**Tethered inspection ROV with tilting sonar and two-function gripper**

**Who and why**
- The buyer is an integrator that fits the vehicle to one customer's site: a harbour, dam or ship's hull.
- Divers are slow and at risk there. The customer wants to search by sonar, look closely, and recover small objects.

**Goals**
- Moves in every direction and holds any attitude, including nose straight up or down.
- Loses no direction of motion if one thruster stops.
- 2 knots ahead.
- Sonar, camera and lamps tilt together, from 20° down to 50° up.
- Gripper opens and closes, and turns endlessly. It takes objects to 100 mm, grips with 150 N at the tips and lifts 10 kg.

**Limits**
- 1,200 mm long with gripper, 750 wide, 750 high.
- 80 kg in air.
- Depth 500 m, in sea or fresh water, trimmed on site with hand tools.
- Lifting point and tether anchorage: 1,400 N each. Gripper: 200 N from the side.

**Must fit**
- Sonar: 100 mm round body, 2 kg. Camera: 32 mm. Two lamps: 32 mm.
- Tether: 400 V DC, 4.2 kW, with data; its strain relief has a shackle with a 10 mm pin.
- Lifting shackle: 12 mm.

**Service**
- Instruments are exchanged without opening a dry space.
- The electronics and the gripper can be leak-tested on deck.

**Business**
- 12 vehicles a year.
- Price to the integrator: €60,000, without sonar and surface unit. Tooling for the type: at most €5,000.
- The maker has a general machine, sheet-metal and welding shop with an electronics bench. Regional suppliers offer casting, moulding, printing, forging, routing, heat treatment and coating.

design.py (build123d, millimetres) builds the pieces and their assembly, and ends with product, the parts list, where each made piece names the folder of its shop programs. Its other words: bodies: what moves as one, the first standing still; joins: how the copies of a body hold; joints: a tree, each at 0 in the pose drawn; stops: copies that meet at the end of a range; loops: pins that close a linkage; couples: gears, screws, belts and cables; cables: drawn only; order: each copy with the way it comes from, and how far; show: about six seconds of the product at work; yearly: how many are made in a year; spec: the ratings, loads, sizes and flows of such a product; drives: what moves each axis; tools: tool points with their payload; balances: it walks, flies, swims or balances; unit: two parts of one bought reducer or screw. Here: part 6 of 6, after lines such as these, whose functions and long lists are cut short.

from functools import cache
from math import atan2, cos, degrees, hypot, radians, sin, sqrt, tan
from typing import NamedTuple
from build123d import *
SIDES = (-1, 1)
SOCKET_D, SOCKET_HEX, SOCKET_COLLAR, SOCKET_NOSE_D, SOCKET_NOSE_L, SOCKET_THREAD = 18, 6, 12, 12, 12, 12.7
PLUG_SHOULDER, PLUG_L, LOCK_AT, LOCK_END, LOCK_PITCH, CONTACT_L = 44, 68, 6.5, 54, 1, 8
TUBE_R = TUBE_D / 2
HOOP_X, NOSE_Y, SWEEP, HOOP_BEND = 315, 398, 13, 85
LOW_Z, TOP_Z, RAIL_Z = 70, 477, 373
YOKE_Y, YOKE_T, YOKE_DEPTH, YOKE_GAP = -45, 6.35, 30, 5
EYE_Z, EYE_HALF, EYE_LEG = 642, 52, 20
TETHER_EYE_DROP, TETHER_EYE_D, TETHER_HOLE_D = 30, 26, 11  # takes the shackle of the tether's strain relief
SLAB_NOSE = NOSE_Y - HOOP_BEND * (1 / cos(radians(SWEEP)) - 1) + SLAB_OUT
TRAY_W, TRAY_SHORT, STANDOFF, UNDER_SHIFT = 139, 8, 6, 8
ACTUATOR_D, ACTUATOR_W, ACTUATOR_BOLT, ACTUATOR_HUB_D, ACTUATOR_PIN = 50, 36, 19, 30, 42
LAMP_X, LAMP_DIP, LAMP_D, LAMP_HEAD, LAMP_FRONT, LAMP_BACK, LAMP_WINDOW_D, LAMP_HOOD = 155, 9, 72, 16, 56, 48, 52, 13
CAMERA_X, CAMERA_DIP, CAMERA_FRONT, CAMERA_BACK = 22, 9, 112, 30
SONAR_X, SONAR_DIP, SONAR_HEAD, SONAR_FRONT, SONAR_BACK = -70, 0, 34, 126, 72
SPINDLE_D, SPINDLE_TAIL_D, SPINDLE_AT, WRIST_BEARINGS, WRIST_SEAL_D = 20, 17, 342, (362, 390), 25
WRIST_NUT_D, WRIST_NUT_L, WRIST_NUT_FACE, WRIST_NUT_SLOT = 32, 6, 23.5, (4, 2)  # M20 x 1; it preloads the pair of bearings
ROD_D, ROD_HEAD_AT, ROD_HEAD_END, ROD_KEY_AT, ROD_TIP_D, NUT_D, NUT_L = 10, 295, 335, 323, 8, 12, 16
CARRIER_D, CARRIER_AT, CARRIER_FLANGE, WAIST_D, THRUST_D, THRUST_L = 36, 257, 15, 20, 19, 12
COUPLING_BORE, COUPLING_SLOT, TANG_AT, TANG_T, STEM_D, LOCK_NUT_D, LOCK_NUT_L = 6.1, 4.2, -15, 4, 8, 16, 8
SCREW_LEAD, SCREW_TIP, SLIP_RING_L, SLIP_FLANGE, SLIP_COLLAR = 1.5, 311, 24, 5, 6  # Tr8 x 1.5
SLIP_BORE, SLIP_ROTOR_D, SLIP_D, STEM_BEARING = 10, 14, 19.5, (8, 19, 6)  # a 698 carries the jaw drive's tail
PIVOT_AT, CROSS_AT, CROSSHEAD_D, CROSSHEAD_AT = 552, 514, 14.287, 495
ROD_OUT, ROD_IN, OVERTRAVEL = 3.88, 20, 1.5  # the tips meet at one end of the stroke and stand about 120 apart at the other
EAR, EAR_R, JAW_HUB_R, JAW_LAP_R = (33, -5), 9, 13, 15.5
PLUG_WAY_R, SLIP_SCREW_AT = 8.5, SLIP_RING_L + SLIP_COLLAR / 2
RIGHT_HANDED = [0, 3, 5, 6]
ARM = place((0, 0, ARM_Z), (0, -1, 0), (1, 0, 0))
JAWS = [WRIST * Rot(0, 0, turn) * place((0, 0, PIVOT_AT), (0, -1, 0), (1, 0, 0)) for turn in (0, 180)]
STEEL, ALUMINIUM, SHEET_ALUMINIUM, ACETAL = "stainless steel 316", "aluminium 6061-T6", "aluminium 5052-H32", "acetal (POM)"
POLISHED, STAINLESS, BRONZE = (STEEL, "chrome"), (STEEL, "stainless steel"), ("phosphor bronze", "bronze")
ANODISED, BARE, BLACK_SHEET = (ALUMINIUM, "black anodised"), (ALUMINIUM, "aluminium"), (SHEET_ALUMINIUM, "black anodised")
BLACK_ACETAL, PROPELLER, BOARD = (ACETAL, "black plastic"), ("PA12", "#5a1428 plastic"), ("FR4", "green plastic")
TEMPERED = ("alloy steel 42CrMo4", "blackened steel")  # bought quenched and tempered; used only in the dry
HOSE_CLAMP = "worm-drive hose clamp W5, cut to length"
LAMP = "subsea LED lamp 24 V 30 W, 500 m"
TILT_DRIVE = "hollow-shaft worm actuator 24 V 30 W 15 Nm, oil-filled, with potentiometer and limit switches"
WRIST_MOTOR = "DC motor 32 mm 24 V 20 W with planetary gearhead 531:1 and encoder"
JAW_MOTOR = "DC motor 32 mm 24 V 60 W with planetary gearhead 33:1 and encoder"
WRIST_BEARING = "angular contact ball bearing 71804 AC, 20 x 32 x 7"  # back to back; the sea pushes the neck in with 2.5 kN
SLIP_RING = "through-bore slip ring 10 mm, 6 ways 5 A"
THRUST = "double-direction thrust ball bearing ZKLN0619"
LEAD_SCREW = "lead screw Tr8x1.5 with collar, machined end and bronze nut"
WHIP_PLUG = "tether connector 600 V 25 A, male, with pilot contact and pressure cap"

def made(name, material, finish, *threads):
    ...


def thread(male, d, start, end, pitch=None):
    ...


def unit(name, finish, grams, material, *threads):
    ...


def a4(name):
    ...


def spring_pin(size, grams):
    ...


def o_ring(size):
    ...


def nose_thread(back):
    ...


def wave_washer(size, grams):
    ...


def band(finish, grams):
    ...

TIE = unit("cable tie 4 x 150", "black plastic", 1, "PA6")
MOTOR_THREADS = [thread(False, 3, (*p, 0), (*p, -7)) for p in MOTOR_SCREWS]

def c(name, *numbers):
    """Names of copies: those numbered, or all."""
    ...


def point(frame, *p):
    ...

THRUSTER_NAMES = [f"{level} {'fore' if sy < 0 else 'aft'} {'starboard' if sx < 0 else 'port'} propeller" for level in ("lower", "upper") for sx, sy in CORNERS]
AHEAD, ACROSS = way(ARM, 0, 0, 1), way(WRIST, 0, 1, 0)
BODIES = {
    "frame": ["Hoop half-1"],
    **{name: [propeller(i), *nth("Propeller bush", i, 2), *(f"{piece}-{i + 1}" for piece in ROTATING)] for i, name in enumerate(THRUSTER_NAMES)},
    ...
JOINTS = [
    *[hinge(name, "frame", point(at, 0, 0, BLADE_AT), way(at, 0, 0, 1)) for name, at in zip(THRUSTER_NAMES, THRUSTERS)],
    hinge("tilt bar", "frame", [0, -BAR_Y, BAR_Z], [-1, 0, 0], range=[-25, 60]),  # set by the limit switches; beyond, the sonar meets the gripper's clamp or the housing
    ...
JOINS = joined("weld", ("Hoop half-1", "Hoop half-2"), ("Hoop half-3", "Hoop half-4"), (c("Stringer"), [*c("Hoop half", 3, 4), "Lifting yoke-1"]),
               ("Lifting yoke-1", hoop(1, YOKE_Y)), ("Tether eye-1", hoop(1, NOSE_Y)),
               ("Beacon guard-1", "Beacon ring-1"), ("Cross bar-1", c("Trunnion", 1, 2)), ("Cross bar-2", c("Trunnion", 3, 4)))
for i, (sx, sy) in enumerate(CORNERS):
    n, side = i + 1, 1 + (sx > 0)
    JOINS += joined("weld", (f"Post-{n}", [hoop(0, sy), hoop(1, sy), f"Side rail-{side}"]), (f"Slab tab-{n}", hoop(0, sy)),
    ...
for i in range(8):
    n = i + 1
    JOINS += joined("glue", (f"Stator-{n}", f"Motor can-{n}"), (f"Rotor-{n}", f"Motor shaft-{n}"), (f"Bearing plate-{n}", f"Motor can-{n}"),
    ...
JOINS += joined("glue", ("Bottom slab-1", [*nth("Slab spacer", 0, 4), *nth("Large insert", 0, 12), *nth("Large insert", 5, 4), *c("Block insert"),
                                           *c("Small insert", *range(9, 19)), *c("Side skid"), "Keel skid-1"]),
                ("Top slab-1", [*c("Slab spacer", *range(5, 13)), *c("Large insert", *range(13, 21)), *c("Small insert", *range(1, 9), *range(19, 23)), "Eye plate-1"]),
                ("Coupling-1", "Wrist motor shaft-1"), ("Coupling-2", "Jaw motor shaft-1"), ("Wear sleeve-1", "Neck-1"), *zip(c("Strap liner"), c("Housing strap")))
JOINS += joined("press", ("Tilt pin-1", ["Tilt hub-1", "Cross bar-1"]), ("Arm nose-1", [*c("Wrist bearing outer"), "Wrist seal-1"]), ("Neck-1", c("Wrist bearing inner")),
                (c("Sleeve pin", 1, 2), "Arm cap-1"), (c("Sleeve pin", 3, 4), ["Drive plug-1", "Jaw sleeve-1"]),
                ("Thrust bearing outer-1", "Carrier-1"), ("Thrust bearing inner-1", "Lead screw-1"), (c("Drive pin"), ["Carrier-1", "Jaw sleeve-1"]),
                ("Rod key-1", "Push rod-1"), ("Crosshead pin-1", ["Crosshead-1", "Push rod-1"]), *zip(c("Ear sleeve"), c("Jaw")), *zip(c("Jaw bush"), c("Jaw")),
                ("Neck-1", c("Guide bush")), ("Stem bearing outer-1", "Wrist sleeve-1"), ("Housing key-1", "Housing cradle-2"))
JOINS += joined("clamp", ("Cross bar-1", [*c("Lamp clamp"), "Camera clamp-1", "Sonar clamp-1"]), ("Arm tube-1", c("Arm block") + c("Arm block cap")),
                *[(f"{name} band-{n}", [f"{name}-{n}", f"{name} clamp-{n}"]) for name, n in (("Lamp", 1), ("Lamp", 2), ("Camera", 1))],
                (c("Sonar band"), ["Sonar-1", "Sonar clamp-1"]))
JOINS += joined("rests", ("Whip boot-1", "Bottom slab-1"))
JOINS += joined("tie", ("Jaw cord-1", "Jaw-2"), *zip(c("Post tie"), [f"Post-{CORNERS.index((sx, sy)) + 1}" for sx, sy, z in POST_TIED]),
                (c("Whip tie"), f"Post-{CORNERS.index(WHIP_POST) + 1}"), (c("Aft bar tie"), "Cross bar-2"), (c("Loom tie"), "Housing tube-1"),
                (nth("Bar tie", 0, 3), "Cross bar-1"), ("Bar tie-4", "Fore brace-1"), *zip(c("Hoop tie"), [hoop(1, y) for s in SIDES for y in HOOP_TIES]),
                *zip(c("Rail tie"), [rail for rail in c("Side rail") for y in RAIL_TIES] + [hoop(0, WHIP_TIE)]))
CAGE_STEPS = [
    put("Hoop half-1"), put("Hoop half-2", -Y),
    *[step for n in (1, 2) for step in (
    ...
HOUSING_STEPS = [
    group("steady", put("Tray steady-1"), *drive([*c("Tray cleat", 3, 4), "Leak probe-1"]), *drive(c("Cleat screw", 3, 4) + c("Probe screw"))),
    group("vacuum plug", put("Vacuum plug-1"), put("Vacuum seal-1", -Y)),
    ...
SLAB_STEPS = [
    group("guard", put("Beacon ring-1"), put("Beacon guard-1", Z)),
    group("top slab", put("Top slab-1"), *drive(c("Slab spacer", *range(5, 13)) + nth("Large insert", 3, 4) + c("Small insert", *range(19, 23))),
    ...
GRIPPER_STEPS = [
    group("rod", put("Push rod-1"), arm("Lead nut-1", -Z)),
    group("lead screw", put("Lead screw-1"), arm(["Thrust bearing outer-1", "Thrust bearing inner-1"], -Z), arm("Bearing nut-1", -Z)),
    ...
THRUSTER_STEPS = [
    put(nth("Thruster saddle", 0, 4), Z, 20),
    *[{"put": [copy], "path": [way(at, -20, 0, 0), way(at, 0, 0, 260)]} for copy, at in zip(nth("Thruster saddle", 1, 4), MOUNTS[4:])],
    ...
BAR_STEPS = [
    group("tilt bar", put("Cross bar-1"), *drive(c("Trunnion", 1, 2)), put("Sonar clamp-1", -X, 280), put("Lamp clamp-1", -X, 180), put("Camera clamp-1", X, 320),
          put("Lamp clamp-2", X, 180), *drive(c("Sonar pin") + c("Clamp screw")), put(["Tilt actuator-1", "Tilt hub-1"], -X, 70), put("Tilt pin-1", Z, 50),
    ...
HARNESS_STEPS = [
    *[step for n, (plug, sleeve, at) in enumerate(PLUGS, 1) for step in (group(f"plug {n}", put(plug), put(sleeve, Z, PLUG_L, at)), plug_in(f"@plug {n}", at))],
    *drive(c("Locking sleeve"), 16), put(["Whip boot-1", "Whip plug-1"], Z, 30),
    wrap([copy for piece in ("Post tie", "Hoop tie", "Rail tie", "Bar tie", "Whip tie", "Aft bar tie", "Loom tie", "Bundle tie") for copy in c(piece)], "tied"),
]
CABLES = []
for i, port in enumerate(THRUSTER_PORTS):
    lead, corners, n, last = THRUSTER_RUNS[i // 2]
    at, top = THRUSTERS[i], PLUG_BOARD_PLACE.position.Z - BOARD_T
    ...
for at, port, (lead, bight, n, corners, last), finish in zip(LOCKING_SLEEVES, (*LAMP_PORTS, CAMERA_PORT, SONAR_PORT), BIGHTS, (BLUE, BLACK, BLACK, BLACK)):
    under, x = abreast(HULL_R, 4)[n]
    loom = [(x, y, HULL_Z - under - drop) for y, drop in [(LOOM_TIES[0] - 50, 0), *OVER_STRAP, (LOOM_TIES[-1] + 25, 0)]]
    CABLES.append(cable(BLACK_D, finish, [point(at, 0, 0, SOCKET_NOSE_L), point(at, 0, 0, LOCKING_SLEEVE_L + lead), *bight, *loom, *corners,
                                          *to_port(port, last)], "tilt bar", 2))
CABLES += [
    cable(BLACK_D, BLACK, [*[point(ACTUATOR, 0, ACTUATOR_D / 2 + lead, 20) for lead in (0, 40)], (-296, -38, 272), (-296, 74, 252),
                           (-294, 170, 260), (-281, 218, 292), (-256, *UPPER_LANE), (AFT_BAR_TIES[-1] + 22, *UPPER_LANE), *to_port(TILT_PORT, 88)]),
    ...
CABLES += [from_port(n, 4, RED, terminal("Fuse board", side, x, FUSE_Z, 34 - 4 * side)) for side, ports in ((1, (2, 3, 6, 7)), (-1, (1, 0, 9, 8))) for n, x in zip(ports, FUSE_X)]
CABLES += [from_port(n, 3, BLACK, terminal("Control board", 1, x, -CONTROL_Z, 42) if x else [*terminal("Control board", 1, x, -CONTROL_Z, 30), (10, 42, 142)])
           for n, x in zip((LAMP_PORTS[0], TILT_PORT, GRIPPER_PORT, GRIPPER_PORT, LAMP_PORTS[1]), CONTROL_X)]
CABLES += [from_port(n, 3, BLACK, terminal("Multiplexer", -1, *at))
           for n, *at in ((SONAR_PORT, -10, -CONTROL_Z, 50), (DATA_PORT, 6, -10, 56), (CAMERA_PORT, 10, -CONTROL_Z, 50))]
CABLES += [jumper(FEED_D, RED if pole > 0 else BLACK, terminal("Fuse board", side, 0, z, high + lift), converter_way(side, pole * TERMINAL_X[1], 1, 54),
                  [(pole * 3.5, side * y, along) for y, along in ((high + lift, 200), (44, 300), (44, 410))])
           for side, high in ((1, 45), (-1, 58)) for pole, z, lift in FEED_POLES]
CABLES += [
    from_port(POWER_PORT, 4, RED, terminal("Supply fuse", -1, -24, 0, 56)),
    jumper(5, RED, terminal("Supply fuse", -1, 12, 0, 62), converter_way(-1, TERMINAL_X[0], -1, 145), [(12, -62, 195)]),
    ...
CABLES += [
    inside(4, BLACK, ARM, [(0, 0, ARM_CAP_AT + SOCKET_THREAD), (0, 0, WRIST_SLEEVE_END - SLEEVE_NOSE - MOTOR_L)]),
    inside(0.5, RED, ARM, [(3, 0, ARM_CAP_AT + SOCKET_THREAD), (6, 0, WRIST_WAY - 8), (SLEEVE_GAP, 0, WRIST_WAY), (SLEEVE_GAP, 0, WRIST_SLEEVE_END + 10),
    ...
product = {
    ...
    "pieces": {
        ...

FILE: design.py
        "Standoff": unit("hex standoff M3 x 6, male-female", "stainless steel", 1, STEEL, thread(True, 3, (0, 0, 0), (0, 0, -4.5)), thread(False, 3, (0, 0, STANDOFF), (0, 0, 1))),
        "Fuse board": made("Fuse board", *BOARD),
        "Control board": made("Control board", *BOARD),
        "Board screw": a4("ISO4762 M3x5"),
        "Housing cradle": made("Housing cradle", *BLACK_ACETAL),
        "Housing key": spring_pin("5 x 16", 1.6),
        "Strap liner": unit("rubber strip 20 x 1.5", "black rubber", 9, "rubber EPDM"),
        "Housing strap": made("Housing strap", STEEL, "black paint"),
        "Ear pad": made("Ear pad", *STAINLESS),
        "Strap screw": a4("ISO4762 M6x25"),
        "Cross bar": made("Cross bar", *POLISHED),
        "Trunnion": made("Trunnion", *POLISHED),
        "Bar bush": made("Bar bush", ACETAL, "white plastic"),
        "Bar plate": made("Bar plate", *STAINLESS),
        "Bar washer": unit("wide washer ISO 7093 M8", "stainless steel", 6, STEEL),
        "Bar screw": a4("ISO4762 M8x16"),
        "Post band": band("stainless steel", 5),
        "Tilt actuator": unit(TILT_DRIVE, "black paint", 520, ALUMINIUM, *[thread(False, 5, (s * ACTUATOR_BOLT, 0, 0), (s * ACTUATOR_BOLT, 0, 11)) for s in SIDES]),
        "Tilt hub": unit(TILT_DRIVE, "stainless steel", 64, STEEL),
        "Tilt pin": spring_pin("5 x 30", 3),
        "Actuator screw": a4("ISO4762 M5x12"),
        "Lamp clamp": made("Lamp clamp", *BLACK_ACETAL),
        "Camera clamp": made("Camera clamp", *BLACK_ACETAL),
        "Sonar clamp": made("Sonar clamp", *BLACK_ACETAL),
        "Sonar pin": unit("dowel pin ISO 2338 5 h8 x 32", "stainless steel", 4.6, STEEL),
        "Clamp screw": a4("ISO4762 M5x20"),
        "Lamp": unit(LAMP, "black paint", 260, ALUMINIUM, nose_thread(LAMP_BACK)),
        "Lamp window": unit(LAMP, "#e4e8e0 plastic", 15, "acrylic"),
        "Camera": unit("colour camera 24 V 3 W, 500 m", "black paint", 220, ALUMINIUM, nose_thread(CAMERA_BACK)),
        "Sonar": unit("imaging sonar 900 kHz 24 V 20 W, 1000 m", "#2a2b2d plastic", 2000, ALUMINIUM, nose_thread(SONAR_BACK)),
        "Locking sleeve": unit("wet-mate plug with locking sleeve", "#8c1420 plastic", 25, ACETAL, thread(False, SOCKET_NOSE_D, (0, 0, 0), (0, 0, SOCKET_NOSE_L + 2), LOCK_PITCH)),
        "Lamp band": band("#202020 plastic", 8),
        "Camera band": band("#202020 plastic", 8),
        "Sonar band": band("#202020 plastic", 21),
        "Band worm": unit(HOSE_CLAMP, "stainless steel", 9, STEEL),
        "Arm block": made("Arm block", *ANODISED),
        "Arm block cap": made("Arm block cap", *ANODISED),
        "Block screw": a4("ISO4762 M6x40"),
        "Block cap screw": a4("ISO4762 M6x25"),
        "Arm tube": made("Arm tube", *ANODISED),
        "Arm cap": made("Arm cap", *ANODISED),
        "Test port seal": unit("bonded seal M5, 5.7 x 9 x 1, stainless with NBR lip", "stainless steel", 0.2, STEEL),
        "Test port screw": a4("ISO4762 M5x12"),
        "Arm nose": made("Arm nose", *ANODISED),
        "Arm seal": o_ring("35.5x2"),
        "Arm screw": a4("ISO4762 M3x25"),
        "Wrist bearing outer": unit(WRIST_BEARING, "stainless steel", 11, "bearing steel 100Cr6"),
        "Wrist bearing inner": unit(WRIST_BEARING, "stainless steel", 7, "bearing steel 100Cr6"),
        "Seal backing": made("Seal backing", *BRONZE),
        "Wrist seal": unit("rotary shaft seal 25 x 32 x 6, 60 bar", "grey rubber", 5, "rubber NBR"),
        "Neck": made("Neck", *ANODISED),
        "Wear sleeve": made("Wear sleeve", *POLISHED),
        "Wear sleeve seal": o_ring("20x1.5"),
        "Guide bush": unit("plain polymer bush 10 x 12 x 20", "dark grey plastic", 1, ACETAL),
        "Wrist nut": unit("slotted bearing lock nut M20 x 1, 32 x 6", "blackened steel", 19, "steel C45", thread(False, SPINDLE_D, (0, 0, 0), (0, 0, WRIST_NUT_L), 1)),
        "Carrier": made("Carrier", ALUMINIUM, "dark grey anodised"),
        "Hub screw": unit("dog-point set screw ISO 4028 M6 x 12", "stainless steel", 2, STEEL, thread(True, 6, (0, 0, 0), (0, 0, -9))),
        "Wrist sleeve": made("Wrist sleeve", *BARE),
        "Sleeve washer": wave_washer("33 x 37 x 0.4, 3 high", 0.7),
        "Stem bearing outer": {"bought": "BEARING 698"},
        "Stem bearing inner": {"bought": "BEARING 698"},
        "Jaw sleeve": made("Jaw sleeve", *BARE),
        "Drive pin": spring_pin("4 x 14", 0.9),
        "Sleeve pin": spring_pin("3 x 8", 0.3),
        "Wrist gearmotor": unit(WRIST_MOTOR, "blackened steel", 390, "steel C45", *MOTOR_THREADS),
        "Wrist motor shaft": unit(WRIST_MOTOR, "stainless steel", 6, "hardened shaft steel"),
        "Jaw gearmotor": unit(JAW_MOTOR, "blackened steel", 360, "steel C45", *MOTOR_THREADS),
        "Jaw motor shaft": unit(JAW_MOTOR, "stainless steel", 6, "hardened shaft steel"),
        "Wrist motor screw": a4("ISO4762 M3x35"),
        "Jaw motor screw": a4("ISO4762 M3x50"),
        "Coupling": made("Coupling", *TEMPERED),
        "Coupling screw": a4("ISO4026 M4x5"),
        "Slip ring": unit(SLIP_RING, "black plastic", 20, "PBT-GF30"),
        "Slip ring rotor": unit(SLIP_RING, "brass", 10, ALUMINIUM, thread(False, 3, (-SLIP_D / 2, 0, SLIP_SCREW_AT), (-SLIP_BORE / 2, 0, SLIP_SCREW_AT))),
        "Slip ring screw": a4("ISO4026 M3x5"),
        "Flange washer": a4("ISO7089 M3"),
        "Flange screw": a4("ISO4762 M3x12"),
        "Drive plug": made("Drive plug", *TEMPERED),
        "Thrust bearing outer": unit(THRUST, "stainless steel", 15, "bearing steel 100Cr6"),
        "Thrust bearing inner": unit(THRUST, "stainless steel", 5, "bearing steel 100Cr6"),
        "Lead screw": unit(LEAD_SCREW, "stainless steel", 20, STEEL, thread(True, 6, (0, 0, CARRIER_AT), (0, 0, CARRIER_AT + TANG_AT), 0.5)),
        "Bearing nut": unit("precision lock nut ZM06, M6 x 0.5", "blackened steel", 10, "steel C45", thread(False, 6, (0, 0, 0), (0, 0, -LOCK_NUT_L), 0.5)),
        "Lead nut": unit(LEAD_SCREW, "bronze", 11, "phosphor bronze", thread(True, NUT_D, (0, 0, 0), (0, 0, NUT_L), 1)),
        "Push rod": made("Push rod", *POLISHED),
        "Rod key": spring_pin("3 x 6", 0.2),
        "Rod seal": unit("rod seal, U-cup 10 x 16 x 3.6, 100 bar", "blue rubber", 1, "rubber NBR"),
        "Seal cover": made("Seal cover", *BLACK_ACETAL),
        "Seal cover screw": a4("ISO10642 M2.5x8"),
        "Head": made("Head", *ANODISED),
        "Head screw": a4("ISO4762 M4x20"),
        "Head anode": unit("zinc sleeve anode 10 x 20", "zinc steel", 9, "zinc"),
        "Head anode screw": a4("ISO4762 M4x40"),
        "Crosshead": made("Crosshead", *BRONZE),
        "Crosshead pin": spring_pin("4 x 14", 0.9),
        "Jaw": made("Jaw", ALUMINIUM, "#38383a anodised"),
        "Jaw bush": unit("plain polymer bush 10 x 12 x 7, for water", "dark grey plastic", 0.4, "PPS-GF40"),
        "Jaw cord": unit("braided cord 6 mm", "#9a8452 fabric", 25, "fabric"),
        "Pivot sleeve": made("Pivot sleeve", *STAINLESS),
        "Pivot washer": a4("ISO7089 M6"),
        "Pivot screw": a4("ISO4762 M6x40"),
        "Pivot nut": a4("ISO7040 M6"),
        "Cross sleeve": made("Cross sleeve", *STAINLESS),
        "Ear sleeve": made("Ear sleeve", *STAINLESS),
        "Jaw link": made("Jaw link", *BRONZE),
        "Link washer": a4("ISO7089 M5"),
        "Link screw": a4("ISO4762 M5x50"),
        "Link nut": a4("ISO7040 M5"),
        "Whip boot": unit(WHIP_PLUG, "black rubber", 40, "TPU"),
        "Whip plug": unit(WHIP_PLUG, "brass", 160, "brass C360"),
        "Post tie": TIE,
        "Hoop tie": TIE,
        "Rail tie": TIE,
        "Bar tie": TIE,
        "Whip tie": TIE,
        "Aft bar tie": TIE,
        "Loom tie": unit("cable tie 4 x 600", "black plastic", 3, "PA6"),
        "Bundle tie": TIE,
    },
    "bodies": BODIES,
    "joins": JOINS,
    "joints": JOINTS,
    "loops": [{"between": [f"{side} links", f"{side} jaw"], "at": point(at, *EAR, 0), "axis": ACROSS} for side, at in zip(("port", "starboard"), JAWS)],
    "couples": [{"follows": "lead screw", "drive": "grip", "ratio": -360 / SCREW_LEAD, "between": ["Lead screw-1", "Lead nut-1"], "unit": True}],
    "stops": [{"joint": "grip", "at": -ROD_IN, "between": ["Cross sleeve-1", "Head-1"]}, {"joint": "grip", "at": ROD_OUT, "between": c("Jaw")}],
    "drives": [
        *[{"joint": name, "by": [f"Stator-{i + 1}", f"Rotor-{i + 1}"], "rated": 1.0, "peak": 1.2, "speed": 21600} for i, name in enumerate(THRUSTER_NAMES)],
        {"joint": "tilt bar", "by": ["Tilt actuator-1", "Tilt hub-1"], "rated": 15, "peak": 20, "speed": 20},
        {"joint": "wrist", "by": ["Wrist gearmotor-1", "Wrist motor shaft-1"], "rated": 4.5, "peak": 6.5, "speed": 60},
        {"joint": "grip", "by": ["Jaw gearmotor-1", "Jaw motor shaft-1"], "rated": 1800, "peak": 2400, "speed": 6},
    ],
    "tools": [{"on": "Head-1", "at": point(ARM, 0, 0, PIVOT_AT + 70), "payload_kg": 10}],
    "balances": True,
    # Supply: 400 V DC, 10.5 A (12.5 A peak), earth and a pilot core, from the surface unit through the whip. Its ground-fault trip and stop button open the contactor
    # there, which cuts every drive. So does the pilot, which returns on earth inside the housing: the whip is dead unless it is plugged home.
    # In the housing both poles pass the 16 A supply fuses to the three converters.
    # Earth has its own screw on the rear cap, on the tray and on the front cap's heat block; the serrated washers bond the tube to both caps.
    # 48 V, 52 A, twice: each main converter feeds a fuse board through two single cores of 6 mm2 (4.7 W/m and 20 K at 40 A), and takes back what braking
    # propellers give. Four thrusters draw 40 A rated and 48 A at peak, each through a 15 A fuse, a 23 A plug and a blue cable (2 x 1.5 mm2 and a bus pair).
    # In a thruster, supply, bus, phases and sensors each end in a keyed plug on the plug board. The driver board gives 10 A at 1.0 Nm and limits at 12 A, 1.2 Nm.
    # It reads the Hall sensors and the winding's thermistor, cuts back from 100 C and stops at 120 C.
    # 24 V, 12 A: the service converter feeds the control board. Lamps, multiplexer, camera, sonar and the drives' sensors each have a resettable fuse there.
    # Control board: H-bridges that report and limit their current, for tilt (1.7 A, with potentiometer), wrist (0.55 A, 6.5 Nm, with encoder) and jaws
    # (3 A, 2400 N, with encoder, through the slip ring); two lamp dimmers (1.3 A); depth sensor, through the plug on the heat block; leak probe.
    # Multiplexer: camera and sonar, with their 24 V, and the tether's data pairs.
    # RS-485: the thrusters' bus and the link to the multiplexer pass a TVS array wherever they enter the control board or a driver board
    # But for the 48 V feeds, each cable, and each row of links between a thruster's two boards, is drawn as one sheath with all its cores
    # Only the tray's leads to the heat block are drawn with their slack for service
    "cables": CABLES,
    "order": CAGE_STEPS + HOUSING_STEPS + SLAB_STEPS + GRIPPER_STEPS + THRUSTER_STEPS + BAR_STEPS + HARNESS_STEPS,
    "show": [{"move": {**{name: turns * (360 if i in RIGHT_HANDED else -360) for i, name in enumerate(THRUSTER_NAMES)}, "tilt bar": tilt, "wrist": roll, "grip": grip},
              "seconds": 1.5} for turns, tilt, roll, grip in ((2, 55, 0, 0), (4, -20, 65, -ROD_IN), (5, -20, 65, 3.5), (3, 0, -115, 3.5))],
    "spec": {"size": [2 * (HOOP_X + TUBE_R), None, None], "grams": 65000, "volts": 400, "watts": 4200, "ip": 68,
             "work": [{"drive": "grip", "by": "motor", "out": "port jaw", "travel": 32, "newtons": 22000, "rated": 1800}],
             "loads": [{"on": "Lifting yoke-1", "newtons": 1400, "way": [0, 0, 1], "at": [0, YOKE_Y, EYE_Z - EYE_LEG]},
                       {"on": "Tether eye-1", "newtons": 1400, "way": [0, 1, 0], "at": [0, round(SLAB_NOSE + TETHER_HOLE_D / 2), TOP_Z - TETHER_EYE_DROP]},
                       {"on": "Head-1", "newtons": 200, "way": [0, 0, -1], "at": point(ARM, 0, 0, PIVOT_AT)}]},
}
